# Heavy-lift folding hexacopter

## Who needs it
Survey, farm and rescue crews carry bulky loads to places that vehicles can't reach. They travel by van, often with one person to unload and set up.

## The product
An electric drone with six rotors, landing legs, and places for battery packs and a load. Packs, straps and load are the user's.

## Targets
- Payload 30 kg; take-off limit 75 kg.
- Mass without packs: 16.4 kg.
- Hover at 75 kg takes no more than 10.5 kW from a 52 V supply.
- With one rotor stopped at 75 kg, it can still land under control.
- Ready to fly, it fits a circle of 3.2 m, propellers turning.
- Folded, it fits 1.2 x 1.2 m of floor and 1.0 m of height.
- One person folds it without tools, and no arm drops when released.
- A failed motor is changed in the field without soldering.

## Must fit
- Two 14-cell packs, each 76 x 195 x 152 mm and 4.5 kg.
- A load 340 x 300 mm in plan and 450 mm high, under the body.
- Our satellite receiver with compass: 68 mm across, 15 mm high, 45 g.

## Environment
- Outdoors, in rain and dust, from -20 to 60 °C.

## Making and cost
- 100 a year.
- A premium product: mass and reliability come before cost.
- The maker is a small precision metalworking shop. It doesn't work carbon sheet, and this volume won't pay for injection moulds.

**Design reasoning**

## What six rotors must lift

At 75 kg each rotor holds 75 × 9.81 / 6 = 123 N in hover. I allow 225 N at peak, which gives a thrust-to-weight ratio of 6 × 225 / 736 = 1.8.

At a given thrust, power falls as the propeller grows, and torque rises with its diameter. An 885 mm propeller needs about 5 N m at 3,200 rpm (estimate): 5 × 335 rad/s × 6 = 10.1 kW at the shafts. That leaves 0.4 kW for losses, but motor and controller lose about a tenth (estimate), so hover would take 10.1/0.9 = 11.2 kW. A 950 mm propeller of the same shape gives that thrust at 3,200 × (885/950)² = 2,780 rpm and asks 5 × 950/885 = 5.37 N m: 5.37 × 291 rad/s × 6 = 9.4 kW at the shafts, and 9.4/0.9 = 10.4 kW from the supply.

| Choice | Taken | Alternative | Why it loses |
|---|---|---|---|
| Propeller | 950 mm | 885 mm | Hover power rises to 11.2 kW, over the limit |
| | | 1,012 mm, filling the 3.2 m circle | 5.7 N m in hover, 91% of the motor's 6.3 N m rating |
| Motor | 96 × 20 mm stator, 6.3 N m | 96 × 16 mm | 6.3 × 16/20 = 5.0 N m, less than hover's 5.4 N m |
| Fold | Arms hang down | Arms swing sideways | At 90° the tip lies √(404² + 706²) = 813 mm out: 1.6 m across. Turned further, to 120°, each arm meets its neighbour's hinge |
| Arm root | Long socket between two plates | Clamp on one 3 mm plate | 202 N m on a 50 mm strip: 202,000/75 = 2,700 MPa |
| Flat plates | 7075 sheet | Carbon laminate | About 0.5 kg lighter, but the shop doesn't work it |

The rotors stand 1,032.5 mm from the centre, with 82 mm between discs. The machine is 3.02 m across.

## Hanging arms set the legs

The hinges are 404 mm out. Folded, the blade bolts reach 533 mm from the centre, so the machine is 1,066 mm across. Each arm's lens hangs 706 mm below its pivot. With the arm axis 765 mm above the floor and the pivot 10 mm lower, 49 mm of clearance remains to the floor, and 23 mm to the skids under two of the arms. The receiver's top, at 886 mm, sets the height.

## A hinge that carries flight loads and brakes by itself

Peak lift puts 225 × 0.6285 = 141 N m on the joint. Lift closes the end faces above the pin. Their top edge is 34 mm from it, so, with no help from the lock, the pin takes at least 141/0.034 = 4.1 kN. On the 8 × 12 mm bush that is 43 MPa.

A union nut, M50 × 1.5, draws the faces together on a 30° cone. About seven turns by hand free it; it then slides back onto the fork.

Two friction linings brake the fold. Three nested disc springs press them with 2.4 kN: 2,400 × 0.4 × 2 × 7.8 mm = 15 N m. The level arm asks about 11 N m (estimate); two springs would give only 10 N m. The leads cross above the knuckle in one sleeve, which slides in bell-mouthed liners.

## Arm roots and body

At the socket's mouth, lift gives 225 × 0.897 = 202 N m. The 40 × 37 mm carbon tube has a section modulus of 1,683 mm³, so it sees 120 MPa. The socket is 62 mm long and sits between two 3 mm plates. It passes the moment on as push and pull: 202/0.053 = 3.8 kN in each plate, over four M5 screws.

Pins through the tube ends, and a screw at the pod, keep the rotor axis upright without levelling.

## Pod, motor and propeller

The hub bolts straight to the motor bell, so the shaft carries no drive torque. A 100 rpm/V motor gives 0.0955 N m/A: 56 A in hover and 105 A at 10 N m. The speed controller is built for 80 A, and 120 A at peak.

Two 6902 bearings sit 16 mm apart. At 20 m/s, which I take as the top speed, the hub's moment is about 20 N m (estimate), or 1.25 kN on each. With a dynamic rating near 4.4 kN, that means roughly 250 hours at continuous full speed, so they are service parts.

At peak speed each blade pulls about 3 kN (estimate). Even if one 4 mm hub plate took all of it, its 6 mm hole would see 125 MPa.

The lid is 6 mm thick because it carries the rotor between its screws. O-rings seal lid, tube, lens and motor screws, and a membrane lets the controller's box breathe. The motor itself is open to cooling air, with drains to its rim.

## Legs, packs and load

Four 20 mm carbon struts lean 22° to skids 816 mm apart. With 56.0 kg on the tray and 18 m/s² at peak thrust, each strut pulls 1,008 / 4 / cos 22° = 272 N, plus about 11 N for the tray and legs themselves. Slit clamps grip the struts, so no strut is drilled. That they hold this pull isn't shown yet: they need a pull test, wet and hot. The tray clamps' centres stand 10 mm above the rail screws, which leaves 1.7 mm to the cross tubes; at 8 mm it would be less than 0.1 mm, which tolerances can use up.

The skids are 20 × 18 mm aluminium tube, which the shop saws to length; carbon would save only 16 g on each. At 75 kg each end carries 75 × 9.81 / 4 = 184 N, 182 mm beyond its tee: 33.5 N m, or 124 MPa. A harder landing on flat ground sets the tees down too, as they stand only 3.5 mm higher than the feet.

The packs stand side by side between raised stops 154 mm apart. About 18 mm remains between their tops and the screw heads above. The load bolts to four M5 steel posts, screwed into the tray rails from below. They are 20 mm long: the cross tubes and their screw heads reach 18 mm below the tray plate, and a load longer than the 158 mm between the tubes would foul them. Under the posts there is 525 mm to the floor.

## Power and leads

Hover takes 10,400/52 = 200 A. Two anti-spark inlets are rated at 250 A each, and 400 A at peak, against 300 A each at full thrust. Paired leads run to a round distribution board in the centre, with one keyed plug per arm. Two separate 5 V converters feed the flight controller. Each arm's supply and signal leads run inside it. The receiver stands on a mast, 106 mm above one arm's axis; how far that arm's current disturbs the compass must be measured at full thrust.

## Pieces, materials and processes

| Pieces | Material | Process, and what it asks |
|---|---|---|
| Centre plates, tray plate | 7075 | Laser-cut: flat, with through holes only |
| Root and leg sockets, tees, clamps, clamp rings | 6061 | Milled; slits that stop inside a bore end in a 63 mm saw's arc |
| Hinge fork and tongue | 7075 | Turned, then milled |
| Lock collar | 6061 | Turned, fluted for grip |
| Hinge pin | 420 stainless | Turned, hardened, ground |
| Brake plate | 304 stainless | Laser-cut |
| Pod housing and lid | 6061 | Milled; 3.2 mm corners in the controller's room |
| Stator carrier, motor bell | 6061 | Turned, then milled |
| Shaft, retainer, blade bushes, load posts | 303 stainless | Turned, the posts from hexagon bar; shaft ground |
| Bearing spacers | 7075 | Turned |
| Hub base and cap | 7075 | Milled |
| Skids, tray rails, bars, cross tubes, plugs, canopy brackets | 6061 | Sawn, milled, turned or drilled |
| Mast seat | 6061 | Turned |
| Canopy | ASA | Vacuum formed: 3° draft, rounded edges |
| Feet, cable grips | EPDM | Moulded in simple tools |
| Root collars; tray pads and plug gaskets | EPDM | Cut from hose; laser-cut |
| Lens, nozzle stub, lead liners | PC, acetal, PA6 | Turned |
| Avionics shelf, plug blocks | Phenolic laminate | Routed, milled |
| Circuit boards | FR4 | Reflowed |
| Arm tubes, struts, mast | Carbon fibre | Bought; arm tubes cut and drilled |

Motor sets, blades, bearings, springs, connectors and avionics are bought.

## Assembly and field repair

1. Build each motor and screw it to its lid. Fit controller, lamp and seals in the pod.
2. Join fork and tongue, set the brake, slide on the collar, then bond and pin the tubes. Slide the mast clamp onto its arm before bonding that arm's root socket.
3. Draw the leads through and crimp their lugs, then fit the pod and its lid.
4. Screw leg sockets, inlets and distribution board to the lower plate. Add the arms, plug them in and close with the upper plate.
5. Fit legs, tray, avionics, canopy and mast. Test the motors before the propellers go on.

To change a motor, undo six lid screws and lift: three bullet plugs part, and lid and motor come away together.

## Check against the brief

| Target | Verdict |
|---|---|
| 30 kg payload, 75 kg take-off | To be tested. With two packs and full payload it weighs about 58.0 kg |
| 16.4 kg without packs | Missed: about 19.0 kg. Carbon plates would not close the gap. Does the buyer accept this weight? |
| 10.5 kW hover | To be tested: 9.4/0.9 = 10.4 kW, which leaves 1%. As that rests on estimates, power and the motors' heat at 5.4 N m must first be measured on one rotor. Thinner air at 60 °C raises it to about 10.4 × √(333/288) = 11.2 kW, a miss. Does the buyer's limit apply there? If so, propeller, motor and arms must grow |
| Landing with one rotor stopped | To be tested. It asks about 128% of rated torque for a short time. As the rotors alternate in direction, the four that then share the lift can't steer heading apart from tilt, so the flight controller needs a landing mode that lets heading go |
| 3.2 m circle | Met: 3.02 m |
| Folded size | Met while the blades stay stowed up along the arms: 1.07 m across, 0.89 m high. Their weight can turn the free rotors, so each needs a clip or strap, which isn't in the model yet |
| Folding without tools | Met: hand collars |
| No dropping arm | To be tested: 15 N m of brake against 11 N m. The arm slips once friction falls from 0.4 to 0.4 × 11/15 = 0.29, so the linings must be tried wet, and for wear under their 10 MPa |
| Motor change without soldering | Met: six screws, three bullet plugs |
| Packs, load, receiver | Met: 152 mm of packs between stops 154 mm apart; 525 mm of height for the load, and 383 mm between the struts at its top; a 44 mm seat under the receiver |
| Rain, dust, -20 to 60 °C | To be tested. Windings may reach about 150 °C in hover on a 60 °C day |
| 100 a year without injection moulds | No such mould is needed, as the table of processes shows. The shop's machine hours for 100 a year must still be worked out |
| Cost | Not costed |

Weak spots, of which I accept only the slower climb:
- An arm that falls with no brake at all puts about 19 kN on its hinge pin (estimate), or 198 MPa on the bush. Whether pin, bush and fork bear it must be worked out before release.
- On uneven ground two opposite feet can carry the whole machine. At 75 kg the skids then see 2 × 124 = 248 MPa, close to their yield of about 276 MPa, so a hard landing there can bend them. Their wall must grow from 1 to 2 mm, which gives 144 MPa and adds about 90 g to each.
- The full-mass climb that 885 mm propellers would manage on the motors' rated torque asks 950/885 = 107% of it here, so the flight controller holds the climb slower.
- No fuse lies in the motors' supply; pulling the packs is the only hard isolation. A short could set an arm's leads alight, so each arm needs a fuse on the distribution board that passes its 100 A peak and breaks what two packs drive into a short. Such a fuse, and room for six there, must still be found.

I haven't yet put the arm fuses, the thicker skid walls or the blade clips into the model that follows. They hold up its release.

design.py (build123d, millimetres) builds the pieces and their assembly, and ends with product, the parts list, where each made piece names the folder of its shop programs. Its other words: bodies: what moves as one, the first standing still; joins: how the copies of a body hold; joints: a tree, each at 0 in the pose drawn; stops: copies that meet at the end of a range; cables: drawn only; order: each copy with the way it comes from, and how far; show: about six seconds of the product at work; carries: the load of its use; yearly: how many are made in a year; spec: the ratings, loads, sizes and flows of such a product; drives: what moves each axis; tools: tool points with their payload; balances: it walks, flies, swims or balances; tolerances: datums, sizes and fits that matter, by piece. Part 1 of 3:

FILE: design.py
"""Heavy-lift hexacopter: six folding carbon arms with direct-drive rotors, on skids with a load tray."""

from math import atan, cos, degrees, pi, radians, sin, tan

from build123d import *


# Layout
ARMS = range(6)
ARM_PITCH = 60
ARM_Z = 765
WHEELBASE = 2065
ROTOR_R = WHEELBASE / 2
HINGE_R = 404
PROP_D = 950
PROP_PITCH = 300
PROP_ANGLES = (92, 147, 27, 96, 142, 33)
CLOCKWISE = (0, 2, 4)
TUBE_D, TUBE_WALL = 40, 1.5
KEY_D, KEY_L, KEY_BACK, KEY_PLAY = 3, 4, 25, 0.05  # a pin or screw in a hole near each end of an arm tube keeps the rotor's axis upright
DRAIN_D, DRAIN_BACK = 3, 20  # rain that enters an outer tube at the open joint leaves through the pod's slit
LEG_D, STRUT_WALL, SKID_WALL = 20, 2, 1
CLAMP_PLAY, BOND_PLAY, PRESS = 0.05, 0.1, 0.03
RUBBER_GRIP = 1
LEAD_IN = 0.5
CLEAR = {2: 2.4, 3: 3.4, 4: 4.5, 5: 5.5, 6: 6.6}
PITCH = {2: 0.4, 3: 0.5, 4: 0.7, 5: 0.8, 6: 1}
SINK = {3: 6.9, 4: 9.2}
SLIT, SAW_R = 1.5, 31.5
LUG_W, LUG_BLEND = 14, 3.2

# Centre, with heights from the arm plane
PLATE_T, PLATE_GAP = 3, 50
DECK = PLATE_GAP / 2 + PLATE_T
FLATS = (150, 154, 150, 143, 150, 154) * 2
CANOPY_RIM, CANOPY_EAVE, CANOPY_CROWN = -27.5, 29, 65
CANOPY_WALL, CANOPY_DRAFT, CANOPY_BLEND = 1.7, 3, 5
ROOF_INSET = 38
SPINE_TOP, SPINE_FOOT = 64, 88
NOTCH_W = 46.6
LOWER_INSET, UPPER_INSET = 2.5, 6
WELL_D, DRIVER_HOLE = 128, 6
ROOT_FROM, ROOT_L, ROOT_FLANGE, ROOT_WAIST, ROOT_SCREW = 74, 62, 10, 45, 20
STOP_BORE, STOP_T = 36, 2.5  # the shoulder that an arm tube stops on, in the root socket and in the pod
TUBE_START = ROOT_FROM + STOP_T
ROOT_STATIONS = (ROOT_FLANGE / 2, ROOT_L - ROOT_FLANGE / 2)
COLLAR_AT, ROOT_COLLAR_D, ROOT_COLLAR_L = 144, 46, 8
SPACER_AT = (110, 48)
POST_L = 15
SHOULDER = DECK + POST_L + CANOPY_WALL
BRACKET, BRACKET_SCREW = (22, 8, 8), 7
BRACKET_Y = 136.7
VENT_R, VENT = 105, (38, 26)
DECK_WINDOW = ((18, 90), (42, 131))
BOARD_POST_L, BOARD_POST_R = 12, 62
BOARD_POST_ANGLES = (30, 150, 210, 330)
POWER_BOARD_D, POWER_BOARD_T = 140, 3.2
POWER_BOARD_Z = BOARD_POST_L - PLATE_GAP / 2
SOCKET_R, SOCKET_PINS, SOCKET_HOLE = 54, 14, 7  # QS8
SOCKET, PLUG_H = (13, 27, 17), 16
TERMINAL_AT, PACK_LEAD_D, PACK_LEAD_X, PACK_LUG_TURN = (12, 9.5), 10, 6, 10  # 4 AWG leads
# thread, body across, body high, spigot; and thread, palm wide, palm thick, reach, barrel across, barrel long
PACK_TERMINAL, PACK_LUG, SOLDER_PLAY = (6, 14, 8, 8), (6, 14, 2.5, 26, 10, 13), 0.1
POWER_LINKS, THROTTLE_LINK, LINK_Y, PLUG_TOP = (-27, 27), 35, 4, 4.5
INLET_Y, INLET, INLET_SCREW, INLET_FLANGE = 121, (38, 19), 24, 7  # QS12, beyond the ends of the packs
INLET_H, INLET_DROP, INLET_PINS = 35, 3, 19
SHELF, SHELF_T, DAMPER_AT, DAMPER_H, DAMPER_STUD = (138, 108), 1.5, (62, 36), 10, 10
SHELF_SLOT, SHELF_SLOT_Y = (84, 14), 10
CONTROLLER, CONTROLLER_Y = (70, 40, 17), -34
RADIO, RADIO_Y = (52, 22, 13), 41
ANTENNA_AT, ANTENNA_D, ANTENNA_L, SMA_HOLE = (100, -104), 8, 101, 6.5
MAST_ARM, MAST_R, MAST_D = 4, 183, 6
MAST_FOOT, MAST_TOWER, MAST_TOP = 25, 39, 106
SEAT_D, SEAT_H, SEAT_SOCKET = 44, 16, 12
PUCK_D, PUCK_H = 68, 15

# Landing gear and tray
TRACK, SKID_Z, SKID_L = 816, 16, 610
LEAN, STRUT_Y = 22, 75
FITTING_D = 25
LEG_L = (ARM_Z - DECK - SKID_Z) / cos(radians(LEAN))
SOCKET_L, SOCKET_FLOOR, SOCKET_WEB, SOCKET_BLEND = 46, 9, 12, 8.2
SOCKET_FOOT = (36, 45)
SOCKET_SCREWS = [(-back, side * 17) for back in (10, 28) for side in (1, -1)]
SOCKET_PINCH_X, SOCKET_PINCH_Z = -20.5, (-41, -33)  # the pinch screws are tightened to 0.6 N m
SOCKET_LUG, SOCKET_HEEL = 25, -4
SOCKET_SAW = (1 - LEG_D / 2 - SAW_R, -22)  # where the saw's centre stops: the slit runs nearly to the bore's floor, so that the socket closes on its strut
TEE_L, TEE_TOP, TEE_STEM, TEE_FLOOR = 44, 19, 48, 12
TEE_LUG, TEE_PINCH = 22, (18, 15)  # saddle and stem each have their own slit, lug and screws, tightened to 0.6 N m, so that each closes on its own tube
TEE_SAW = (29.5, 37)  # where the saw's centre stops: the stem's slit runs down to the bore's floor
FOOT_D, FOOT_L, FOOT_END, FOOT_BORE = 32, 62, 5, 19.4
TRAY_Z, TRAY, TRAY_T = 545, (336, 186), 2
CROSS_D, CROSS_WALL, CROSS_L, CROSS_Y = 16, 2, 346, 87
RAIL_W, RAIL_H, RAIL_BOLT = 10, 16, 8
RAIL_X = (TRAY[0] - RAIL_W) / 2
TUBE_PLUG_L, TUBE_PLUG_CAP, TUBE_PLUG_PLAY = 20, 1.5, 0.3
TRAY_CLAMP_L, TRAY_CLAMP_RISE, TRAY_PINCH = 24, 10, (15.5, 6)  # the rise keeps the clamps 1.7 clear of the cross tubes
TRAY_CLAMP_Z = TRAY_Z + TRAY_T + RAIL_BOLT + TRAY_CLAMP_RISE
TRAY_CLAMP_REACH = TRACK / 2 - (TRAY_CLAMP_Z - SKID_Z) * tan(radians(LEAN)) - TRAY[0] / 2
PACK, PACK_PLAY = (76, 195, 152), 2  # 14 lithium polymer cells of 16 Ah, 4.5 kg; two stand side by side
BAR, BAR_AT, BAR_POST_L = (162, 15, 6), (72, 42), 10
BAR_STOP_H = 8  # the bars' raised ends keep the packs in the middle, 18 clear of the antennas
BAR_PAD = (134, 15, 1.5)
LOAD_Y, LOAD_THREAD, LOAD_POST = 50, 5, (20, 10)  # the load bolts to four posts, screwed into the rails, that reach below the cross tubes
STRAP_SLOT, STRAP_AT = (4, 28), (120, 42)

# Fold joint, along the arm from the plane where its halves meet
SLEEVE_D, SLEEVE_END_D, LAND_D = 45, 42.6, 48
FORK_L, TONGUE_L, SOCKET_START = 72, 66, 14
PIN_D, PIN_HEAD_D, PIN_DROP, PIN_FIT, BUSH_D, BUSH_L = 8, 12, 10, 0.02, 10, 12
PIN_ENDS, PIN_SLOT, PIN_TAP = (-17.5, 12.5), 1.5, 10  # across the arm
KNUCKLE_R, KNUCKLE_ROOM, ROOM_TOP, TONGUE_W = 10, 10.3, 2.6, 11
# Folded, the two halves meet on a mitre under the pin, from 14.6 to 19.8 out; it and the bush bear even an unbraked fall
MITRE_TO = LAND_D / 2 + 2 - PIN_DROP
# Disc springs draw the pin's head against a keyed plate with 2.4 kN; two linings then brake the fold with 15 N m, where the arm's weight asks 11
LINING_D, LINING_T, BRAKE_PLATE_T, BRAKE_TRAVEL, BRAKE_PLAY = 20, 1, 1.5, 0.5, 0.3
DISC_D, DISC_BORE, DISC_H, DISC_SEAT = 15, 5.2, 2.25, 13.5
PIN_SHOULDER = -TONGUE_W / 2 - LINING_T - BRAKE_PLATE_T
SLOT = (PIN_SHOULDER - BRAKE_TRAVEL, TONGUE_W / 2 + LINING_T)
SPOT_D = (14, 16)
# The leads cross above the knuckle in a tight sleeve, which slides in two bell-mouthed liners and bends on a radius of 21
LEAD_Z, LEAD_BORE, LOOM_D, LOOM_L = 11, 15, 11.2, 110
LINER_BORE, LINER_FLANGE, LINER_SUNK, LINER_MOUTH = 12, (19, 1.8), 0.2, 3
THREAD_D, THREAD_PITCH, THREAD_FROM, THREAD_TO = 50, 1.5, 10, 21.5  # M50 x 1.5, on the tongue
CONE_TO, CONE_ANGLE, SWELL_TO = -14, 30, 28
ORING_AT, ORING_GROOVE, ORING_DEPTH, ORING_CORD = 22.5, 2, 1.15, 1.5
COLLAR_D, COLLAR_FROM, COLLAR_TO, COLLAR_THREAD = 55, -18, 25, (8, 20)
COLLAR_LIP, COLLAR_BORE, COLLAR_MOUTH = 45.3, 48.4, 50.2
FLUTES, FLUTE_D, FLUTE_DEPTH, FLUTE_FROM = 18, 12, 0.7, -10
RING_D, RING_L, RING_SCREW, RING_LUG = 47.5, 12, 27.3, 31
SLEEVE_SLIT = 20
UNLOCK_TURNS, FOLD = 28, 90
GRIP_T, GRIP_R, GRIP_AT, GRIP_SQUEEZE = 6, 112, 24, 0.4  # a bung in each tube grips and seals the leads, with slack for the fold between
SUPPLY_D, SIGNAL_D = 5, 3
GRIP_HOLES = ((7, 4.4, SUPPLY_D), (-7, 4.4, SUPPLY_D), (0, -4, SIGNAL_D))
LOOM = ((SUPPLY_D / 2, 0), (-SUPPLY_D / 2, 0), (0, -3.2))
SLACK_WAVES, SLACK_PITCH, SLACK_RISE = (4, 8), 45, 9

# Pod, from the point where the rotor's axis meets the tube's
POD_FROM, POD_TO, POD_W, POD_CORNER, POD_WALL = -89, 58, 56, 6, 2.5
POD_UNDER, POD_FLOOR, POD_LEDGE, POD_TOP = 20.5, 22.5, 25, 41
BARREL_D, BARREL_FROM, BARREL_TO = 46, -33, 68
TUBE_END, TUBE_SEAL_AT = 42, 39.5  # an O-ring in the barrel seals the tube, beyond the slit and the sight slots
POD_PINCH, POD_PINCH_Z, POD_LUG_L, POD_RIB, POD_LUG = (-22, 4, 30), 27.3, 9, 24, 31
POD_SLIT_TO = 23
SIGHT_AT, SIGHT_W, SIGHT_R, SIGHT_Y = (-11, 27), 4, 20, 37.5
WINDOW = (11, 26)
WINDOW_AT = TUBE_END + WINDOW[0] / 2
FLOOR_BOSS_D, FLOOR_BOSS_Z = 8, 14  # they keep the controller's inboard screw holes blind
BREATHER_AT, BREATHER_HOLE, BREATHER = (-78, 10), 3, (10, 0.3)  # a membrane lets the box breathe
LID_T, LID_BOSS, ROOM_CORNER = 6, 4.2, 3.2  # the lid carries the rotor between its screws, and is stiff enough to stay on its seal
LID_SCREWS = [(x, side * y) for x, y in ((-84, 23), (-54, 23), (53, 23)) for side in (1, -1)]
LID_PINS, LID_PIN_D, LID_PIN_L, LID_PIN_HOLE = [(-61, side * 23) for side in (1, -1)], 3, 16, 3.2  # they enter before the phase plugs do
SEAL_CORD, SEAL_GROOVE, SEAL_OUT = 1, (1.5, 0.75), 0.9
SCREW_SEAL, SCREW_SEAL_SEAT = 5, 7.2  # an O-ring between lid and motor round each motor screw
LID_POCKETS, LID_POCKET_W, LID_WEB = ((-83, -50), (27, 51)), 32, 2
ESC_FROM, ESC_TO, ESC_W, BOARD_T = -85.5, 47.8, 49, 1.6
ESC_GAP, ESC_BAY = 1, (34, 24)
ESC_SCREWS = [(x, side * y) for x, y in ((-72.5, 20.6), (-17.3, 20.1), (43.8, 19.5)) for side in (1, -1)]
PAD_FROM, PAD_TO, PAD_W, PAD_T = -60, -16, 33, 3
ROOM = (POD_FROM + POD_WALL, POD_TO - POD_WALL, POD_W - 2 * POD_WALL)
SUMP = ((ROOM[0], 39.8, 33.2), (LID_SCREWS[2][0] + LID_BOSS, -21.3, ROOM[2]), (-13.3, 39.8, ROOM[2]))  # the controller rests only round its six screws
ESC_SUPPLY, ESC_SIGNAL, ESC_LAMP = (19.5, 7), (30, 0), (36.85, 19)
SUPPLY_TERMINAL, SUPPLY_LUG = (4, 8, 6, 5.5), (4, 8, 1, 14, 5.6, 7)  # 10 AWG leads
PHASE_R, PHASE_PITCH, PHASE_D, PHASE_HOLE = 38, 11.5, 4, 3.75
PHASES = [(-PHASE_R, i * PHASE_PITCH) for i in (-1, 0, 1)]
BULLET_D, BULLET_OUTSIDE, BULLET_L, BULLET_TAIL = 5, 6, 9, 3.6
BULLET_COLLAR, BULLET_SHANK = (7, 1.4), 4.5
BLOCK, BLOCK_RIM, BLOCK_FLANGE, BLOCK_FLOAT = (33, 9.6), 2.2, 1.5, 0.25
GASKET_T, GASKET_SQUEEZE = 1, 0.2
BLOCK_H, BLOCK_RECESS = POD_TOP + LID_T - POD_LEDGE - BOARD_T - BULLET_L - BULLET_COLLAR[1], BLOCK_FLANGE + GASKET_T - GASKET_SQUEEZE
TAIL_DROP = BLOCK_H + BULLET_COLLAR[1] - 1
LENS_SPIGOT, LENS_L, LENS_ROOM, LENS_ROUND = 13, 9, 26, 7
LENS_GROOVE_AT, LENS_KEEPER = -10, 4.6  # the O-ring lies inboard of the stub's screw
LAMP_D, LAMP_SCREW, LAMP_PLUG = 38, 16, (0, -9)
STUB_AT, STUB_D, STUB_L, STUB_FLOOR = 62, 15, 15, 2

# Motor and propeller, with heights from the lid
MOTOR_D, BAND_FROM, BAND_TO = 104, 7, 30.5
RING_BORE, MAGNETS, MAGNET = 101, 42, (2, 6)
STATOR_D, STATOR_BORE, STATOR_FROM, STATOR_H, SLOTS = 96, 60, 7.5, 20, 36
COIL_R, COIL, COIL_OVER = 40, (10, 5.4), 3.5
BEARING_BORE, BEARING_D, BEARING_W, INNER_RING_D = 15, 28, 7, 19.2  # bearing 6902
BEARING_AT, BEARING_SHOULDER = (6, 22), 24.4
BEARING_SEATS = (BEARING_D - 0.015, BEARING_D + 0.01)  # the middle of N7 for the lower bearing, which takes the lift, and of H7 for the upper, which floats
WAVE_D, WAVE_BORE, WAVE_H = 27.5, 22, 1.5
FLANGE_D, FLANGE_T, PILOT_D, PILOT_H = 94, 2.5, 35, 1
MOTOR_BOLT_R, CARRIER_WINDOW, CARRIER_VENT = 23, (10, 38), (8.4, 31.4)  # the plugs' collars pass through a vent
CARRIER_PORT, CARRIER_DRAIN = (9, 5), (7, 1.2)  # each window draws air through a port and drains to the rim
BELL_RIM, BELL_UNDER, BELL_TOP, BELL_BOSS_D, BELL_SKIRT = 35.5, 38, 47, 38, 2.5
BELL_VENTS, BELL_VENT_R, BELL_VENT_D = 12, 39, 10
HEAD_D, HEAD_SUNK, HEAD_H, RETAINER_T = 19, 2, 3.5, 2
SHAFT_BORE = (10, 20)  # the hub's cap covers it
HUB_L, HUB_W, HUB_T, HUB_BOSS, HUB_BOLT_R, PIVOT_R = 106, 30, 4, 28, 14, 38
ROOT_D, ROOT_H, BLADE_BUSH_D, WASHER_D, WASHER_T = 26, 10, 8, 24, 1
PIVOT_HOLE = 6
PIVOT_L, PIVOT_HEAD, PIVOT_THREAD, PIVOT_WASHER_T = 20, (10, 4.5), (5, 9.5), 0.5  # ISO 7379 and DIN 137
BLADE_SWING = (126, 121.5)  # forward and back, until the blade meets the hub's boss
HUB_GAP = ROOT_H + 2 * WASHER_T
BLADE_Z = BELL_TOP + HUB_T + HUB_GAP / 2
HUB_TOP = BELL_TOP + 2 * HUB_T + HUB_GAP
# radius, leading edge ahead of the pivot line, chord, thickness, share of the helix angle
BLADE_ROWS = ((44, 11, 22, 9, 0), (58, 12, 25, 9, 0.04), (78, 15, 37, 8.5, 0.4), (110, 21, 55, 8, 0.76), (140, 24, 66, 7.5, 1), (170, 25, 65, 6.5, 1),
              (230, 24, 61, 5.4, 1), (310, 21, 51, 4.2, 1), (386, 18, 42, 3.2, 1), (446, 14, 33, 2.4, 1), (466, 10, 26, 1.9, 1), (PROP_D / 2, 1, 14, 1.3, 1))

ALONG_X = Plane((0, 0, 0), x_dir=(0, 1, 0), z_dir=(0, 0, -1))
BASE = (Align.CENTER, Align.CENTER, Align.MIN)
TOP = (Align.CENTER, Align.CENTER, Align.MAX)
BOTH = (1, -1)


def polar(r, angle):
    return r * cos(radians(angle)), r * sin(radians(angle))


def corners(x, y):
    return [(x, y), (-x, y), (-x, -y), (x, -y)]


def section(points, plane=Plane.XZ):
    """Half section of a round piece through (radius, height); a third number chamfers that corner, or rounds it if negative."""
    with BuildSketch() as half:
        Polygon(*[p[:2] for p in points], align=None)
        for r, h, size in (p for p in points if len(p) > 2):
            corner = half.vertices().sort_by_distance((r, h, 0))[0]
            chamfer(corner, size) if size > 0 else fillet(corner, -size)
    return plane * half.sketch


def facets(inset):
    """The twelve-sided outline of the body."""
    points = []
    for i, (a, b) in enumerate(zip(FLATS, FLATS[1:] + FLATS[:1])):
        along = ((b - inset) - (a - inset) * cos(pi / 6)) / sin(pi / 6)
        points.append(Vector(a - inset, along).rotate(Axis.Z, 30 * i))
    return Face(Wire.make_polygon(points))


def lugged_ring(d, *lugs, blend=LUG_BLEND):
    """A ring's outside with lugs of (direction, reach, width), blended in."""
    with BuildSketch() as ring:
        Circle(d / 2)
        for angle, reach, width in lugs:
            Rectangle(reach, width, rotation=angle, align=(Align.MIN, Align.CENTER))
        ends = ring.edges().filter_by(GeomType.LINE).vertices()
        tips = [v for v in ends if Vector(v).length > d / 2 + 1]
        fillet([v for v in ends if v not in tips], blend)
        fillet([ring.vertices().sort_by_distance(v)[0] for v in tips], 1)
    return ring.sketch


def pinch(face, width, length=None):
    """The hole of an M3 pinch screw whose head bears on the plane face: clear as far as the slit, tapped beyond."""
    with BuildPart() as hole:
        with Locations(face):
            Cylinder(CLEAR[3] / 2, width / 2, align=TOP)
            Cylinder(3 / 2, length or width, align=TOP)
    return hole.part


def bore(face, d, depth, lead_in=LEAD_IN):
    """A flat-bottomed bore into the plane face, with its lead-in."""
    with BuildPart() as hole:
        with Locations(face):
            Cylinder(d / 2, depth, align=TOP)
            Cone(d / 2 - lead_in, d / 2 + lead_in, 2 * lead_in, align=TOP)
    return hole.part


def facing(at, way):
    return Plane(origin=at, z_dir=way)


def key_hole(face, d):
    """A hole from the plane face through one wall, for what keys an arm tube."""
    with BuildPart() as hole:
        with Locations(face):
            Cylinder(d / 2, 2 * KEY_L, align=TOP)
    return hole.part


# Centre

ROOT_SCREWS = [tuple(Vector(ROOT_FROM + x, side * ROOT_SCREW).rotate(Axis.Z, ARM_PITCH * k))[:2] for k in ARMS for x in ROOT_STATIONS for side in BOTH]
LEG_TOP_X = TRACK / 2 - LEG_L * sin(radians(LEAN))
LEG_SCREWS = [p for x, y in SOCKET_SCREWS for p in corners(LEG_TOP_X + x, STRUT_Y + y)]
BOARD_POSTS = [polar(BOARD_POST_R, a) for a in BOARD_POST_ANGLES]
SOCKET_HOLES = [tuple(Vector(SOCKET_R, side * SOCKET_PINS / 2).rotate(Axis.Z, ARM_PITCH * k))[:2] for k in ARMS for side in BOTH]
ANTENNAS = [(side * ANTENNA_AT[0], ANTENNA_AT[1]) for side in BOTH]
BRACKET_SCREWS = corners(BRACKET_SCREW, BRACKET_Y)
INLET_SCREWS = corners(INLET_SCREW, INLET_Y)
SKIRT_SCREW_Z = BRACKET[2] / 2 - PLATE_GAP / 2
ROOT_KEY = facing((ROOT_WAIST / 2, 0, STOP_T + KEY_BACK), (1, 0, 0))


def plate_outline(inset):
    with BuildSketch() as outline:
        add(facets(inset))
        fillet(outline.vertices(), 12)
        with PolarLocations(VENT_R, len(ARMS)):
            RectangleRounded(*VENT, 8, mode=Mode.SUBTRACT)
    return outline.sketch


def make_lower_plate():
    with BuildPart() as plate:
        extrude(plate_outline(LOWER_INSET), PLATE_T)
        with BuildSketch():
            with Locations((0, INLET_Y), (0, -INLET_Y)):
                SlotOverall(INLET[0] + 0.6, INLET[1] + 0.6)
            for places, d in ((ROOT_SCREWS + LEG_SCREWS, CLEAR[5]), (ANTENNAS, SMA_HOLE), (BOARD_POSTS + BRACKET_SCREWS + INLET_SCREWS + corners(*SPACER_AT), CLEAR[3])):
                with Locations(*places):
                    Circle(d / 2)
        extrude(amount=PLATE_T, mode=Mode.SUBTRACT)
    return plate.part


def make_upper_plate():
    with BuildPart() as plate:
        extrude(plate_outline(UPPER_INSET), PLATE_T)
        with BuildSketch() as windows:
            Polygon(*DECK_WINDOW, *[(-x, y) for x, y in DECK_WINDOW[::-1]], align=None)
            fillet(windows.vertices(), 6)
            mirror(about=Plane.XZ)
        extrude(amount=PLATE_T, both=True, mode=Mode.SUBTRACT)
        with BuildSketch():
            Circle(WELL_D / 2)
            for places, d in ((ROOT_SCREWS, CLEAR[5]), (LEG_SCREWS, DRIVER_HOLE), (corners(*DAMPER_AT) + corners(*SPACER_AT), CLEAR[3])):
                with Locations(*places):
                    Circle(d / 2)
        extrude(amount=PLATE_T, mode=Mode.SUBTRACT)
    return plate.part


def root_flange_outline():
    with BuildSketch() as flange:
        RectangleRounded(PLATE_GAP, PLATE_GAP, 1)
    return flange.sketch


def make_root_socket():  # one piece, so that the arm's moment reaches the plates as push and pull
    with BuildPart() as socket:
        Cylinder(ROOT_WAIST / 2, ROOT_L, align=BASE)
        for z in (0, ROOT_L - ROOT_FLANGE):
            extrude(Pos(0, 0, z) * root_flange_outline(), ROOT_FLANGE)
        add(bore(Plane.XY.offset(ROOT_L), TUBE_D + BOND_PLAY, ROOT_L - STOP_T), mode=Mode.SUBTRACT)
        Hole(STOP_BORE / 2)
        add(key_hole(ROOT_KEY, KEY_D), mode=Mode.SUBTRACT)
        with Locations(*[facing((side * ROOT_SCREW, up * PLATE_GAP / 2, z), (0, up, 0)) for up in BOTH for side in BOTH for z in ROOT_STATIONS]):
            Cylinder(5 / 2, 11, align=TOP, mode=Mode.SUBTRACT)
    return socket.part


def canopy_form(wall=0.0, below=0.0):
    """The canopy as a solid, less a wall: faceted skirt, hipped roof, and a scoop on each side of the spine."""
    lean = tan(radians(CANOPY_DRAFT))
    eave = (CANOPY_EAVE - CANOPY_RIM) * lean
    roof = atan((ROOF_INSET - eave) / (CANOPY_CROWN - CANOPY_EAVE))
    flank = atan((SPINE_FOOT - SPINE_TOP) / (CANOPY_CROWN - SHOULDER))
    crease = wall * tan((roof - atan(lean)) / 2)
    levels = ((CANOPY_RIM - below, wall - below * lean), (CANOPY_EAVE - crease, eave + wall - crease * lean), (CANOPY_CROWN - wall, ROOF_INSET + wall * tan(pi / 4 - roof / 2)))
    foot = SPINE_FOOT - wall * tan(pi / 4 - flank / 2)
    with BuildPart() as form:
        loft([Pos(0, 0, z) * facets(inset) for z, inset in levels], ruled=True)
        with BuildSketch(Plane.XZ):
            Polygon((foot, SHOULDER - wall), (FLATS[1] + 20, SHOULDER - wall), (FLATS[1] + 20, SHOULDER - wall + 30), (foot - 30 * tan(flank), SHOULDER - wall + 30), align=None)
            mirror(about=Plane.YZ)
        extrude(amount=FLATS[1] + 20, both=True, mode=Mode.SUBTRACT)
        fillet([e for e in form.edges() if e.center().Z > CANOPY_RIM + 1], CANOPY_BLEND - wall / 2)
    return form.part


def make_canopy():
    with BuildPart() as canopy:
        add(canopy_form())
        add(canopy_form(CANOPY_WALL), mode=Mode.SUBTRACT)
        with BuildSketch(Plane.YZ.offset(FLATS[0] - 10)) as notch:
            Circle(NOTCH_W / 2)
            Rectangle(NOTCH_W, 2 * DECK, align=(Align.CENTER, Align.MAX))
        gate = extrude(amount=12, mode=Mode.PRIVATE)
        with PolarLocations(0, len(ARMS)):
            add(gate, mode=Mode.SUBTRACT)
        with Locations(*[(x, y, SHOULDER) for x, y in corners(*SPACER_AT)], *[facing((0, side * FLATS[3], SKIRT_SCREW_Z), (0, side, 0)) for side in BOTH]):
            Hole(CLEAR[3] / 2, 5)
    return canopy.part


def make_canopy_bracket():
    with BuildPart() as bracket:
        Box(*BRACKET)
        with Locations((BRACKET_SCREW, 0), (-BRACKET_SCREW, 0), Plane.XZ):
            Hole(3 / 2)
    return bracket.part


def make_tube(d, wall, length):
    with BuildPart() as tube:
        with BuildSketch():
            Circle(d / 2)
            Circle(d / 2 - wall, mode=Mode.SUBTRACT)
        extrude(amount=length)
    return tube.part


def make_arm_tube(length, drained=False):
    """Alike at both ends, with its two key holes in one line."""
    r = TUBE_D / 2
    with BuildPart() as tube:
        revolve(section([(r - TUBE_WALL, 0), (r, 0, LEAD_IN), (r, length, LEAD_IN), (r - TUBE_WALL, length)]), Axis.Z)
        for z in (KEY_BACK, length - KEY_BACK):
            add(key_hole(facing((0, r, z), (0, 1, 0)), KEY_D + KEY_PLAY), mode=Mode.SUBTRACT)
        for z in (DRAIN_BACK, length - DRAIN_BACK) * drained:
            with Locations(Plane.YZ * Pos(0, z)):
                Hole(DRAIN_D / 2, TUBE_D)
    return tube.part


def make_root_collar():
    return make_tube(ROOT_COLLAR_D, (ROOT_COLLAR_D - TUBE_D + RUBBER_GRIP) / 2, ROOT_COLLAR_L)


def make_power_board():
    with BuildPart() as board:
        Cylinder(POWER_BOARD_D / 2, POWER_BOARD_T, align=BASE)
        for places, d in ((BOARD_POSTS, 3.2), (corners(*TERMINAL_AT), PACK_TERMINAL[3] + SOLDER_PLAY), (SOCKET_HOLES, SOCKET_HOLE)):
            with Locations(*places):
                Hole(d / 2)
    return board.part


def make_shelf():
    with BuildPart() as shelf:
        with BuildSketch():
            RectangleRounded(*SHELF, 8)
            with Locations((0, SHELF_SLOT_Y)):
                SlotOverall(*SHELF_SLOT, mode=Mode.SUBTRACT)
            with Locations(*corners(*DAMPER_AT)):
                Circle(CLEAR[3] / 2, mode=Mode.SUBTRACT)
        extrude(amount=SHELF_T)
    return shelf.part


def mast_clamp_outline():
    return lugged_ring(TUBE_D + 6, (90, MAST_TOWER, LUG_W - 2), (270, RING_LUG, LUG_W))


def make_mast_clamp():
    with BuildPart() as clamp:
        extrude(mast_clamp_outline(), RING_L)
        add(bore(Plane.XY.offset(RING_L), TUBE_D + CLAMP_PLAY, RING_L), mode=Mode.SUBTRACT)
        add(bore(facing((0, MAST_TOWER, RING_L / 2), (0, 1, 0)), MAST_D + BOND_PLAY, MAST_TOWER - MAST_FOOT), mode=Mode.SUBTRACT)
        add(pinch(facing((LUG_W / 2, -RING_SCREW, RING_L / 2), (1, 0, 0)), LUG_W), mode=Mode.SUBTRACT)
        with Locations((0, -RING_LUG, 0)):
            Box(SLIT, RING_LUG, 2 * RING_L + 2, mode=Mode.SUBTRACT)
    return clamp.part


def mast_seat_section():
    r = (MAST_D + BOND_PLAY) / 2
    return section([(0, SEAT_SOCKET), (r, SEAT_SOCKET), (r, 0, LEAD_IN), (5.5, 0, LEAD_IN), (5.5, SEAT_H - 5), (8.5, SEAT_H - 2), (SEAT_D / 2, SEAT_H - 2, LEAD_IN), (SEAT_D / 2, SEAT_H), (0, SEAT_H)])


def make_round(half, axis=Axis.Z):
    with BuildPart() as piece:
        revolve(half, axis)
    return piece.part


def make_mast_seat():
    return make_round(mast_seat_section())


# Landing gear and tray; fittings stand with Z up the strut and X outboard

LEVEL = Plane.XY.rotated((0, LEAN, 0))
SOCKET_PINCHES = [facing((SOCKET_PINCH_X, SOCKET_WEB / 2, z), (0, 1, 0)) for z in SOCKET_PINCH_Z]


def leg_socket_outline():
    return lugged_ring(FITTING_D, (180, SOCKET_LUG, SOCKET_WEB), blend=SOCKET_BLEND)


def leg_socket_foot():
    return lugged_ring(FITTING_D, (180, *SOCKET_FOOT), blend=SOCKET_BLEND)


def make_leg_socket():  # its foot lies under the lower plate, on four screws
    with BuildPart() as socket:
        extrude(Pos(0, 0, -SOCKET_L) * leg_socket_outline(), SOCKET_L + SOCKET_HEEL)
        extrude(Pos(0, 0, SOCKET_HEEL) * leg_socket_foot(), SOCKET_L)
        split(bisect_by=LEVEL, keep=Keep.BOTTOM)
        add(bore(facing((0, 0, -SOCKET_L), (0, 0, -1)), LEG_D + CLAMP_PLAY, SOCKET_L - SOCKET_FLOOR), mode=Mode.SUBTRACT)
        for seat in SOCKET_PINCHES:
            add(pinch(seat, SOCKET_WEB), mode=Mode.SUBTRACT)
        with BuildSketch(Plane.XZ):
            with Locations((SOCKET_SAW[0], -SOCKET_L)):
                SlotCenterToCenter(2 * (SOCKET_L + SOCKET_SAW[1]), 2 * SAW_R, rotation=90)
        extrude(amount=SLIT / 2, both=True, mode=Mode.SUBTRACT)
        with Locations(*[LEVEL * Pos(x, y) for x, y in SOCKET_SCREWS]):
            Cylinder(5 / 2, 12, align=TOP, mode=Mode.SUBTRACT)
    return socket.part


SADDLE_PINCHES = [facing((TEE_PINCH[0], side * TEE_PINCH[1], -SOCKET_WEB / 2), (0, 0, -1)) for side in BOTH]
STEM_PINCH = facing((TEE_PINCH[0], SOCKET_WEB / 2, TEE_STEM - SOCKET_WEB / 2), (0, 1, 0))


def tee_ring():
    return lugged_ring(FITTING_D, (0, TEE_LUG, SOCKET_WEB), blend=SOCKET_BLEND)


def tee_outline():
    """Seen along the skid: the saddle and the stem, with a waist between their lugs."""
    r, corner = FITTING_D / 2, (Align.MIN, Align.MIN)
    with BuildSketch(Plane.XZ) as outline:
        add(tee_ring())
        with Locations((-r, 0)):
            Rectangle(r + TEE_LUG, TEE_STEM, align=corner)
        with Locations((r, SOCKET_WEB / 2)):
            RectangleRounded(TEE_LUG, TEE_STEM - SOCKET_WEB - SOCKET_WEB / 2, SOCKET_BLEND, align=corner, mode=Mode.SUBTRACT)
    return outline.sketch


def make_skid_tee():
    with BuildPart() as tee:
        extrude(tee_outline(), TEE_L / 2, both=True)
        with BuildSketch(Plane.XY.offset(TEE_TOP)):
            Circle(TEE_L)
            add(tee_ring(), mode=Mode.SUBTRACT)
        extrude(amount=TEE_STEM, mode=Mode.SUBTRACT)
        add(bore(Plane.XY.offset(TEE_STEM), LEG_D + CLAMP_PLAY, TEE_STEM - TEE_FLOOR), mode=Mode.SUBTRACT)
        add(bore(facing((0, TEE_L / 2, 0), (0, 1, 0)), LEG_D + CLAMP_PLAY, TEE_L), mode=Mode.SUBTRACT)
        for seat in (*SADDLE_PINCHES, STEM_PINCH):
            add(pinch(seat, SOCKET_WEB, SOCKET_WEB + 2), mode=Mode.SUBTRACT)
        Box(TEE_LUG, TEE_L, SLIT, align=(Align.MIN, Align.CENTER, Align.CENTER), mode=Mode.SUBTRACT)
        with BuildSketch(Plane.XZ):
            with Locations((TEE_SAW[0], TEE_STEM)):
                SlotCenterToCenter(2 * (TEE_STEM - TEE_SAW[1]), 2 * SAW_R, rotation=90)
        extrude(amount=SLIT / 2, both=True, mode=Mode.SUBTRACT)
    return tee.part


def make_skid():
    return make_tube(LEG_D, SKID_WALL, SKID_L)


def foot_section():
    r = FOOT_BORE / 2
    return section([(0, 0), (FOOT_D / 2, 0, -7), (FOOT_D / 2, FOOT_L - 16, -20), (r + 2.5, FOOT_L, -1), (r, FOOT_L, LEAD_IN), (r, FOOT_END), (0, FOOT_END)])


def make_foot():
    return make_round(foot_section())


def tray_clamp_outline():
    return lugged_ring(FITTING_D, (0, TRAY_PINCH[0] + 4, SOCKET_WEB), (180, FITTING_D + 2, SOCKET_WEB))


TRAY_SEAT = LEVEL * Pos(-TRAY_CLAMP_REACH, 0, -TRAY_CLAMP_RISE) * Rot(0, -90, 0)


def make_tray_clamp():
    with BuildPart() as clamp:
        extrude(tray_clamp_outline(), TRAY_CLAMP_L / 2, both=True)
        split(bisect_by=Plane(TRAY_SEAT), keep=Keep.BOTTOM)
        add(bore(Plane.XY.offset(TRAY_CLAMP_L / 2), LEG_D + CLAMP_PLAY, TRAY_CLAMP_L), mode=Mode.SUBTRACT)
        for side in BOTH:
            add(pinch(facing((TRAY_PINCH[0], SOCKET_WEB / 2, side * TRAY_PINCH[1]), (0, 1, 0)), SOCKET_WEB), mode=Mode.SUBTRACT)
        Box(FITTING_D, SLIT, TRAY_CLAMP_L, align=(Align.MIN, Align.CENTER, Align.CENTER), mode=Mode.SUBTRACT)
        with Locations(TRAY_SEAT):
            Cylinder(4 / 2, 14, align=TOP, mode=Mode.SUBTRACT)
    return clamp.part


TRAY_SCREWS = corners(RAIL_X, CROSS_Y)


def make_tray_plate():
    with BuildPart() as plate:
        with BuildSketch():
            RectangleRounded(*TRAY, 2)
            with Locations(*corners(*STRAP_AT)):
                SlotOverall(STRAP_SLOT[1], STRAP_SLOT[0], rotation=90, mode=Mode.SUBTRACT)
            for places, d in ((TRAY_SCREWS, CLEAR[4]), (corners(RAIL_X, LOAD_Y), CLEAR[LOAD_THREAD]), (corners(*BAR_AT), CLEAR[3])):
                with Locations(*places):
                    Circle(d / 2, mode=Mode.SUBTRACT)
        extrude(amount=TRAY_T)
    return plate.part


def tray_bar_outline():
    with BuildSketch() as plan:
        RectangleRounded(*BAR[:2], 2)
    return plan.sketch


def make_tray_bar():
    with BuildPart() as bar:
        extrude(tray_bar_outline(), BAR[2] + BAR_STOP_H)
        with Locations((0, 0, BAR[2])):
            Box(2 * PACK[0] + PACK_PLAY, BAR[1], BAR_STOP_H, align=BASE, mode=Mode.SUBTRACT)
        with Locations(*[(side * BAR_AT[0], 0, BAR[2]) for side in BOTH]):
            CounterSinkHole(CLEAR[3] / 2, SINK[3] / 2, counter_sink_angle=90)
    return bar.part


def make_tray_pad():
    return make_case(*BAR_PAD)


def make_cross_tube():
    with BuildPart() as tube:
        with BuildSketch(Plane.YZ):
            Circle(CROSS_D / 2)
            Circle(CROSS_D / 2 - CROSS_WALL, mode=Mode.SUBTRACT)
        extrude(amount=CROSS_L / 2, both=True)
        with Locations((RAIL_X, 0), (-RAIL_X, 0)):
            Hole(CLEAR[4] / 2)
    return tube.part


def tube_plug_section():
    r = (CROSS_D - TUBE_PLUG_PLAY) / 2 - CROSS_WALL
    return section([(0, -TUBE_PLUG_L), (r, -TUBE_PLUG_L, LEAD_IN), (r, 0), (CROSS_D / 2, 0), (CROSS_D / 2, TUBE_PLUG_CAP, LEAD_IN), (0, TUBE_PLUG_CAP)])


def make_tube_plug():  # solid, so that the tray screw can't crush the tube
    with BuildPart() as plug:
        revolve(tube_plug_section(), Axis.Z)
        with Locations(facing((0, 0, RAIL_X - CROSS_L / 2), (1, 0, 0))):
            Hole(CLEAR[4] / 2)
    return plug.part


def make_tray_rail():
    with BuildPart() as rail:
        Box(RAIL_W, TRAY[1], RAIL_H, align=BASE)
        with Locations(*[facing((0, side * STRUT_Y, RAIL_BOLT), (1, 0, 0)) for side in BOTH]):
            Hole(CLEAR[4] / 2)
        for y, d in ((CROSS_Y, 4), (LOAD_Y, LOAD_THREAD)):
            with Locations((0, y), (0, -y)):
                Hole(d / 2)
    return rail.part


def make_load_post():  # turned from hexagon bar
    return make_post(*LOAD_POST, LOAD_THREAD)


# Fold joint; the pivot lies under the arm, so the arms hang down for transport

PIVOT, PIN_MOUTH = facing((0, 0, -PIN_DROP), (0, 1, 0)), facing((0, PIN_ENDS[0], -PIN_DROP), (0, -1, 0))
RELIEFS = ((-LAND_D, -TONGUE_W / 2), (TONGUE_W / 2, LAND_D))
FORK_KEY, TONGUE_KEY = (facing((side * (SOCKET_START + KEY_BACK), SLEEVE_D / 2, 0), (0, 1, 0)) for side in (-1, 1))


def on_cone(d):
    """The point of that diameter on the cone behind the fork's land."""
    return d / 2, CONE_TO + (d - LAND_D) / 2 / tan(radians(CONE_ANGLE))


def fork_section(drilled=0):
    socket, sleeve = (TUBE_D + BOND_PLAY) / 2, SLEEVE_D / 2
    return section([(drilled / 2, KNUCKLE_R), (drilled / 2, -SOCKET_START), (socket, -SOCKET_START), (socket, -FORK_L, LEAD_IN), (SLEEVE_END_D / 2, -FORK_L, 0.3), (SLEEVE_END_D / 2, RING_L - FORK_L),
                    (sleeve, RING_L - FORK_L, 0.3), on_cone(SLEEVE_D), on_cone(LAND_D), (LAND_D / 2, KNUCKLE_R)], ALONG_X)


def tongue_section(drilled=0):
    socket, sleeve = (TUBE_D + BOND_PLAY) / 2, SLEEVE_D / 2
    return section([(drilled / 2, -KNUCKLE_R), (LAND_D / 2, -KNUCKLE_R), (LAND_D / 2, THREAD_FROM), (THREAD_D / 2, THREAD_FROM + 1), (THREAD_D / 2, SWELL_TO), (sleeve, SWELL_TO + 3), (sleeve, TONGUE_L - RING_L, 0.3),
                    (SLEEVE_END_D / 2, TONGUE_L - RING_L), (SLEEVE_END_D / 2, TONGUE_L, 0.3), (socket, TONGUE_L, LEAD_IN), (socket, SOCKET_START), (drilled / 2, SOCKET_START)], ALONG_X)


def beyond_knuckle(way):
    """Side view of what is cut away past the joint's plane, round the knuckle and down to the mitre."""
    under, foot = -PIN_DROP - KNUCKLE_R, -PIN_DROP - MITRE_TO
    with BuildSketch(Plane.XZ) as waste:
        Polygon(*[(way * x, z) for x, z in ((0, LAND_D), (0, under), (-KNUCKLE_R, under), (-MITRE_TO, foot), (2 * KNUCKLE_R, foot), (2 * KNUCKLE_R, LAND_D))[::way]], align=None)
        with Locations((0, -PIN_DROP)):
            Circle(KNUCKLE_R, mode=Mode.SUBTRACT)
    return waste.sketch


def knuckle_rooms(*spans):
    """End view of the rooms, each between two places across the arm, in which the other half turns."""
    with BuildSketch(Plane.YZ) as rooms:
        for a, b in spans:
            with Locations(((a + b) / 2, ROOM_TOP)):
                RectangleRounded(b - a, LAND_D - PIN_DROP, ROOM_TOP, align=(Align.CENTER, Align.MAX))
    return rooms.sketch


def liner_seat(way):
    """The leads' way through one half, from its face."""
    with BuildPart() as seat:
        with Locations(facing((0, 0, LEAD_Z), (way, 0, 0))):
            Cylinder(LEAD_BORE / 2, SOCKET_START, align=TOP)
            Cylinder((LINER_FLANGE[0] + 2 * BOND_PLAY) / 2, LINER_FLANGE[1] + LINER_SUNK, align=TOP)
    return seat.part


def sleeve_slit(end):
    """The saw's path up into the underside of a sleeve, from its end."""
    with BuildSketch(Plane.XZ) as slit:
        with Locations((end, -TUBE_D / 2 + 2 - SAW_R)):
            SlotCenterToCenter(2 * (SLEEVE_SLIT - 10), 2 * SAW_R)
    return slit.sketch


def make_hinge_fork():
    with BuildPart() as fork:
        revolve(fork_section(), Axis.X)
        extrude(beyond_knuckle(1), LAND_D, both=True, mode=Mode.SUBTRACT)
        extrude(Pos(-KNUCKLE_ROOM, 0, 0) * knuckle_rooms(SLOT), KNUCKLE_ROOM + KNUCKLE_R, dir=(1, 0, 0), mode=Mode.SUBTRACT)
        add(liner_seat(1), mode=Mode.SUBTRACT)
        with Locations(PIVOT):
            Hole(PIN_D / 2)
        with Locations(PIVOT.offset(DISC_SEAT)):
            Cylinder(SPOT_D[1] / 2, LAND_D / 2, align=BASE, mode=Mode.SUBTRACT)
        with Locations(PIN_MOUTH):
            Cylinder(SPOT_D[0] / 2, LAND_D / 2, align=BASE, mode=Mode.SUBTRACT)
            Hole(PIN_HEAD_D / 2, -PIN_ENDS[0])
        add(key_hole(FORK_KEY, KEY_D), mode=Mode.SUBTRACT)
        extrude(sleeve_slit(-FORK_L), SLIT / 2, both=True, mode=Mode.SUBTRACT)
    return fork.part


def make_hinge_tongue():
    with BuildPart() as tongue:
        revolve(tongue_section(), Axis.X)
        extrude(beyond_knuckle(-1), LAND_D, both=True, mode=Mode.SUBTRACT)
        extrude(Pos(KNUCKLE_ROOM, 0, 0) * knuckle_rooms(*RELIEFS), KNUCKLE_ROOM + KNUCKLE_R, dir=(-1, 0, 0), mode=Mode.SUBTRACT)
        add(liner_seat(-1), mode=Mode.SUBTRACT)
        with BuildSketch(Plane.XY):
            with Locations((ORING_AT, THREAD_D / 2)):
                Rectangle(ORING_GROOVE, 2 * ORING_DEPTH)
        revolve(axis=Axis.X, mode=Mode.SUBTRACT)
        add(bore(PIVOT.offset(TONGUE_W / 2), BUSH_D, TONGUE_W, 0.3), mode=Mode.SUBTRACT)
        add(key_hole(TONGUE_KEY, KEY_D), mode=Mode.SUBTRACT)
        extrude(sleeve_slit(TONGUE_L), SLIT / 2, both=True, mode=Mode.SUBTRACT)
    return tongue.part


def make_hinge_bush():  # ISO 3547 wrapped bush
    return make_round(sleeve_section(BUSH_D + PRESS, PIN_D + 0.04, BUSH_L))


def hinge_pin_section(stock=0.0):
    shank, head = ((d - PIN_FIT) / 2 + stock for d in (PIN_D, PIN_HEAD_D))
    return section([(0, PIN_ENDS[0]), (head, PIN_ENDS[0], 0.3), (head, PIN_SHOULDER, 0.3), (shank, PIN_SHOULDER), (shank, PIN_ENDS[1], LEAD_IN), (0, PIN_ENDS[1])])


def make_hinge_pin():  # its head slides in the fork's ear; a blade in the slot holds it while the brake is set
    with BuildPart() as pin:
        revolve(hinge_pin_section(), Axis.Z)
        with Locations((0, 0, PIN_ENDS[1])):
            Cylinder(5 / 2, PIN_TAP, align=TOP, mode=Mode.SUBTRACT)
        with Locations((0, 0, PIN_ENDS[0])):
            Box(PIN_HEAD_D, PIN_SLOT, PIN_SLOT, align=BASE, mode=Mode.SUBTRACT)
    return pin.part


def make_brake_plate():  # its square heel lies at the floor of the fork's slot, so that it can't turn
    heel = KNUCKLE_ROOM - CLAMP_PLAY
    with BuildPart() as plate:
        with BuildSketch() as plan:
            Circle(KNUCKLE_R)
            Rectangle(heel, 2 * KNUCKLE_R, align=(Align.MAX, Align.CENTER))
            fillet(plan.vertices().group_by(Axis.X)[0], 0.5)
            Circle((PIN_D + BRAKE_PLAY) / 2, mode=Mode.SUBTRACT)
        extrude(amount=BRAKE_PLATE_T)
    return plate.part


def liner_section():
    (flange, thick), r, hole, length = LINER_FLANGE, (LEAD_BORE - BOND_PLAY) / 2, LINER_BORE / 2, SOCKET_START - LINER_SUNK
    return section([(hole, 0, -LINER_MOUTH), (hole, -length, -0.8), (r, -length, 0.3), (r, -thick), (flange / 2, -thick), (flange / 2, 0)])


def make_lead_liner():
    return make_round(liner_section())


def make_cable_grip():
    with BuildPart() as grip:
        Cylinder((TUBE_D - 2 * TUBE_WALL + RUBBER_GRIP) / 2, GRIP_T, align=BASE)
        for x, y, d in GRIP_HOLES:
            with Locations((x, y)):
                Hole((d - GRIP_SQUEEZE) / 2)
    return grip.part


def collar_section(thread=THREAD_D):
    """A union nut: it screws onto the tongue, and its lip, on the fork's cone, draws the two end faces together."""
    start, end = COLLAR_THREAD
    run_out = [(COLLAR_BORE / 2, start), (thread / 2, start)] * (thread > COLLAR_BORE)
    return section([(COLLAR_LIP / 2, COLLAR_FROM, 0.3), (COLLAR_D / 2, COLLAR_FROM, 2), (COLLAR_D / 2, COLLAR_TO, 0.6), (COLLAR_MOUTH / 2, COLLAR_TO, LEAD_IN), (COLLAR_MOUTH / 2, end),
                    (thread / 2, end - (COLLAR_MOUTH - thread) / 2), *run_out[::-1], on_cone(COLLAR_BORE), on_cone(COLLAR_LIP)], ALONG_X)


FLUTE_CENTRES = [polar((COLLAR_D + FLUTE_D) / 2 - FLUTE_DEPTH, 360 * i / FLUTES) for i in range(FLUTES)]


def make_lock_collar():
    with BuildPart() as collar:
        revolve(collar_section(), Axis.X)
        with BuildSketch(Plane.YZ.offset(FLUTE_FROM)):
            with Locations(*FLUTE_CENTRES):
                Circle(FLUTE_D / 2)
        extrude(amount=COLLAR_TO - FLUTE_FROM, mode=Mode.SUBTRACT)
    return collar.part


def clamp_ring_outline():
    return lugged_ring(RING_D, (270, RING_LUG, LUG_W))


def make_clamp_ring():
    with BuildPart() as ring:
        extrude(clamp_ring_outline(), RING_L)
        add(bore(Plane.XY.offset(RING_L), SLEEVE_END_D + CLAMP_PLAY, RING_L), mode=Mode.SUBTRACT)
        add(pinch(facing((LUG_W / 2, -RING_SCREW, RING_L / 2), (1, 0, 0)), LUG_W), mode=Mode.SUBTRACT)
        with Locations((0, -RING_LUG, 0)):
            Box(SLIT, RING_LUG, 2 * RING_L + 2, mode=Mode.SUBTRACT)
    return ring.part

# Pod

POD_KEY = facing((TUBE_END - KEY_BACK, BARREL_D / 2, 0), (0, 1, 0))
FLOOR_BOSSES = [(x, y) for x, y in ESC_SCREWS if x < BARREL_FROM]
TUBE_SEAL_D = TUBE_D + 2 * ORING_DEPTH


def pod_outline():
    with BuildSketch() as plan:
        with Locations(((POD_FROM + POD_TO) / 2, 0)):
            RectangleRounded(POD_TO - POD_FROM, POD_W, POD_CORNER)
    return plan.sketch


def pod_room(*bays):
    """Plan of a room in the controller's box, of bays (from, to, width), round a boss for each of the lid's screws and pins."""
    with BuildSketch() as room:
        for start, end, width in bays:
            with Locations(((start + end) / 2, 0)):
                Rectangle(end - start, width)
        with Locations(*[(x, y + (10 if y > 0 else -10)) for x, y in LID_SCREWS + LID_PINS]):
            Rectangle(2 * LID_BOSS, 2 * LID_BOSS + 20, mode=Mode.SUBTRACT)
        fillet(room.vertices(), ROOM_CORNER)
    return room.sketch


def pod_window():
    with BuildSketch() as window:
        with Locations((WINDOW_AT, 0)):
            RectangleRounded(*WINDOW, 4)
    return window.sketch


def barrel_outline():
    """End view of the barrel that grips the tube, with the rib for its pinch screws."""
    with BuildSketch(Plane.YZ) as barrel:
        add(lugged_ring(BARREL_D, (270, POD_LUG + 2, LUG_W)))
        Rectangle(BARREL_D, POD_UNDER, align=(Align.CENTER, Align.MIN))
        with Locations((0, (POD_UNDER - POD_LUG) / 2)):
            Rectangle(BARREL_D, POD_LUG + POD_UNDER, mode=Mode.INTERSECT)
    return barrel.sketch


def lug_gaps():
    """The lengths of rib between the pinch lugs, as (from, to)."""
    stops = [BARREL_FROM - 10, *[x + side * POD_LUG_L / 2 for x in POD_PINCH for side in (-1, 1)], BARREL_TO + 10]
    return list(zip(stops[::2], stops[1::2]))


def make_pod_housing():
    with BuildPart() as pod:
        extrude(Pos(0, 0, POD_UNDER) * pod_outline(), POD_TOP - POD_UNDER)
        with Locations(*[(x, y, FLOOR_BOSS_Z) for x, y in FLOOR_BOSSES]):
            Cylinder(FLOOR_BOSS_D / 2, POD_UNDER - FLOOR_BOSS_Z, align=BASE)
        extrude(Pos(BARREL_FROM, 0, 0) * barrel_outline(), BARREL_TO - BARREL_FROM, dir=(1, 0, 0))
        with BuildSketch(Plane.YZ.offset(POD_TO - POD_CORNER)):
            Circle(BARREL_D / 2)
        extrude(amount=BARREL_TO - POD_TO + POD_CORNER)
        with BuildSketch(Plane.YZ.offset(POD_TO)):
            Rectangle(POD_W, POD_TOP, align=(Align.CENTER, Align.MIN))
            Circle(BARREL_D / 2, mode=Mode.SUBTRACT)
        extrude(amount=BARREL_TO - POD_TO, mode=Mode.SUBTRACT)
        for a, b in lug_gaps():
            with Locations(((a + b) / 2, 0, -POD_RIB)):
                Box(b - a, POD_W, POD_LUG, align=TOP, mode=Mode.SUBTRACT)
        add(bore(Plane.YZ.offset(BARREL_TO), TUBE_D + CLAMP_PLAY, BARREL_TO - TUBE_END - STOP_T), mode=Mode.SUBTRACT)
        with Locations(Plane.YZ.offset(TUBE_END)):
            Cylinder((TUBE_D + CLAMP_PLAY) / 2, TUBE_END - BARREL_FROM, align=TOP, mode=Mode.SUBTRACT)
            Cylinder(STOP_BORE / 2, STOP_T, align=BASE, mode=Mode.SUBTRACT)
        with Locations(Plane.YZ.offset(TUBE_SEAL_AT)):
            Cylinder(TUBE_SEAL_D / 2, ORING_GROOVE, mode=Mode.SUBTRACT)
        add(key_hole(POD_KEY, KEY_D), mode=Mode.SUBTRACT)
        extrude(Pos(0, 0, POD_LEDGE) * pod_room(ROOM), POD_TOP, dir=(0, 0, 1), mode=Mode.SUBTRACT)
        extrude(Pos(0, 0, POD_FLOOR) * pod_room(*SUMP), POD_LEDGE - POD_FLOOR, dir=(0, 0, 1), mode=Mode.SUBTRACT)
        extrude(pod_window(), POD_LEDGE, mode=Mode.SUBTRACT)
        with Locations((*BREATHER_AT, POD_FLOOR)):
            Hole(BREATHER_HOLE / 2)
        with Locations(*[(x, y, POD_TOP) for x, y in LID_SCREWS], *[(x, y, POD_LEDGE) for x, y in ESC_SCREWS]):
            Cylinder(3 / 2, 9, align=TOP, mode=Mode.SUBTRACT)
        with Locations(*[(x, y, POD_TOP) for x, y in LID_PINS]):
            Cylinder(LID_PIN_HOLE / 2, LID_PIN_L - LID_T + 1, align=TOP, mode=Mode.SUBTRACT)
        with Locations((STUB_AT, 0, 0)):
            Cylinder(4 / 2, POD_LUG, align=TOP, mode=Mode.SUBTRACT)
        for x in POD_PINCH:
            add(pinch(facing((x, LUG_W / 2, -POD_PINCH_Z), (0, 1, 0)), LUG_W), mode=Mode.SUBTRACT)
        with BuildSketch(Plane.XZ):
            with Locations((BARREL_FROM, -TUBE_D / 2 + 2 - SAW_R)):
                SlotCenterToCenter(2 * (POD_SLIT_TO - BARREL_FROM), 2 * SAW_R)
        extrude(amount=SLIT / 2, both=True, mode=Mode.SUBTRACT)
        with Locations(*[facing((x, side * SIGHT_Y, 0), (1, 0, 0)) for x in SIGHT_AT for side in BOTH]):
            Cylinder(SIGHT_R, SIGHT_W, mode=Mode.SUBTRACT)
    return pod.part


MOTOR_BOLTS = [polar(MOTOR_BOLT_R, 45 + 90 * i) for i in range(4)]
HUB_BOLTS = [polar(HUB_BOLT_R, 45 + 90 * i) for i in range(4)]


def block_outline(over=0.0):
    with BuildSketch() as slot:
        SlotOverall(BLOCK[0] + 2 * over, BLOCK[1] + 2 * over, rotation=90)
    return slot.sketch


def half_block_outline(over=0.0):
    with BuildSketch() as half:
        add(block_outline(over))
        split(bisect_by=Plane.YZ)
    return half.sketch


def make_plug_block():  # two of these are bonded round the motor's three plugs; their flange floats between lid and stator carrier, which take the push and the pull
    with BuildPart() as block:
        extrude(half_block_outline(), BLOCK_H, dir=(0, 0, -1))
        extrude(half_block_outline(BLOCK_RIM), BLOCK_FLANGE, dir=(0, 0, -1))
        with Locations(*[facing((0, y, -BLOCK_H), (0, 0, -1)) for _, y in PHASES]):
            CounterBoreHole((PHASE_D + BOND_PLAY) / 2, (BULLET_OUTSIDE + BOND_PLAY) / 2, BULLET_SHANK + BOND_PLAY)
    return block.part


def make_plug_gasket():
    with BuildPart() as gasket:
        extrude(block_outline(BLOCK_RIM) - block_outline(), GASKET_T, dir=(0, 0, 1))
    return gasket.part


def seal_line(out=0.0):
    """The middle of the lid's seal, on the wall of the controller's room."""
    return pod_room(ROOM).face().outer_wire().offset_2d(SEAL_OUT + out, kind=Kind.INTERSECTION)


def make_lid_seal():
    line = seal_line()
    with BuildPart() as seal:
        with BuildSketch(Plane(line @ 0, z_dir=line % 0)):
            Circle(SEAL_CORD / 2)
        sweep(path=line)
    return seal.part


def lid_pockets():
    with BuildSketch() as pockets:
        for start, end in LID_POCKETS:
            with Locations(((start + end) / 2, 0)):
                RectangleRounded(end - start, LID_POCKET_W, 6.5)
    return pockets.sketch


def make_pod_lid():
    with BuildPart() as lid:
        extrude(pod_outline(), LID_T)
        extrude(Pos(-PHASE_R, 0) * block_outline(BLOCK_FLOAT), LID_T, mode=Mode.SUBTRACT)
        extrude(Pos(-PHASE_R, 0, LID_T) * block_outline(BLOCK_RIM + BLOCK_FLOAT), -BLOCK_RECESS, mode=Mode.SUBTRACT)
        extrude(Face(seal_line(SEAL_GROOVE[0] / 2), [seal_line(-SEAL_GROOVE[0] / 2)]), SEAL_GROOVE[1], dir=(0, 0, 1), mode=Mode.SUBTRACT)
        extrude(lid_pockets(), LID_T - LID_WEB, mode=Mode.SUBTRACT)
        with Locations(*[(x, y, LID_T) for x, y in MOTOR_BOLTS]):
            Cylinder(SCREW_SEAL_SEAT / 2, SEAL_GROOVE[1], align=TOP, mode=Mode.SUBTRACT)
        add(bore(Plane.XY.offset(LID_T), PILOT_D + BOND_PLAY, PILOT_H + 0.5), mode=Mode.SUBTRACT)
        for places, d in ((LID_SCREWS, CLEAR[3]), (LID_PINS, LID_PIN_D - PIN_FIT)):
            with Locations(*places):
                Hole(d / 2)
        with Locations(*[facing((x, y, 0), (0, 0, -1)) for x, y in MOTOR_BOLTS]):
            CounterSinkHole(CLEAR[4] / 2, SINK[4] / 2, counter_sink_angle=90)
    return lid.part


SUPPLY_TERMINALS = [(ESC_SUPPLY[0], side * ESC_SUPPLY[1]) for side in BOTH]
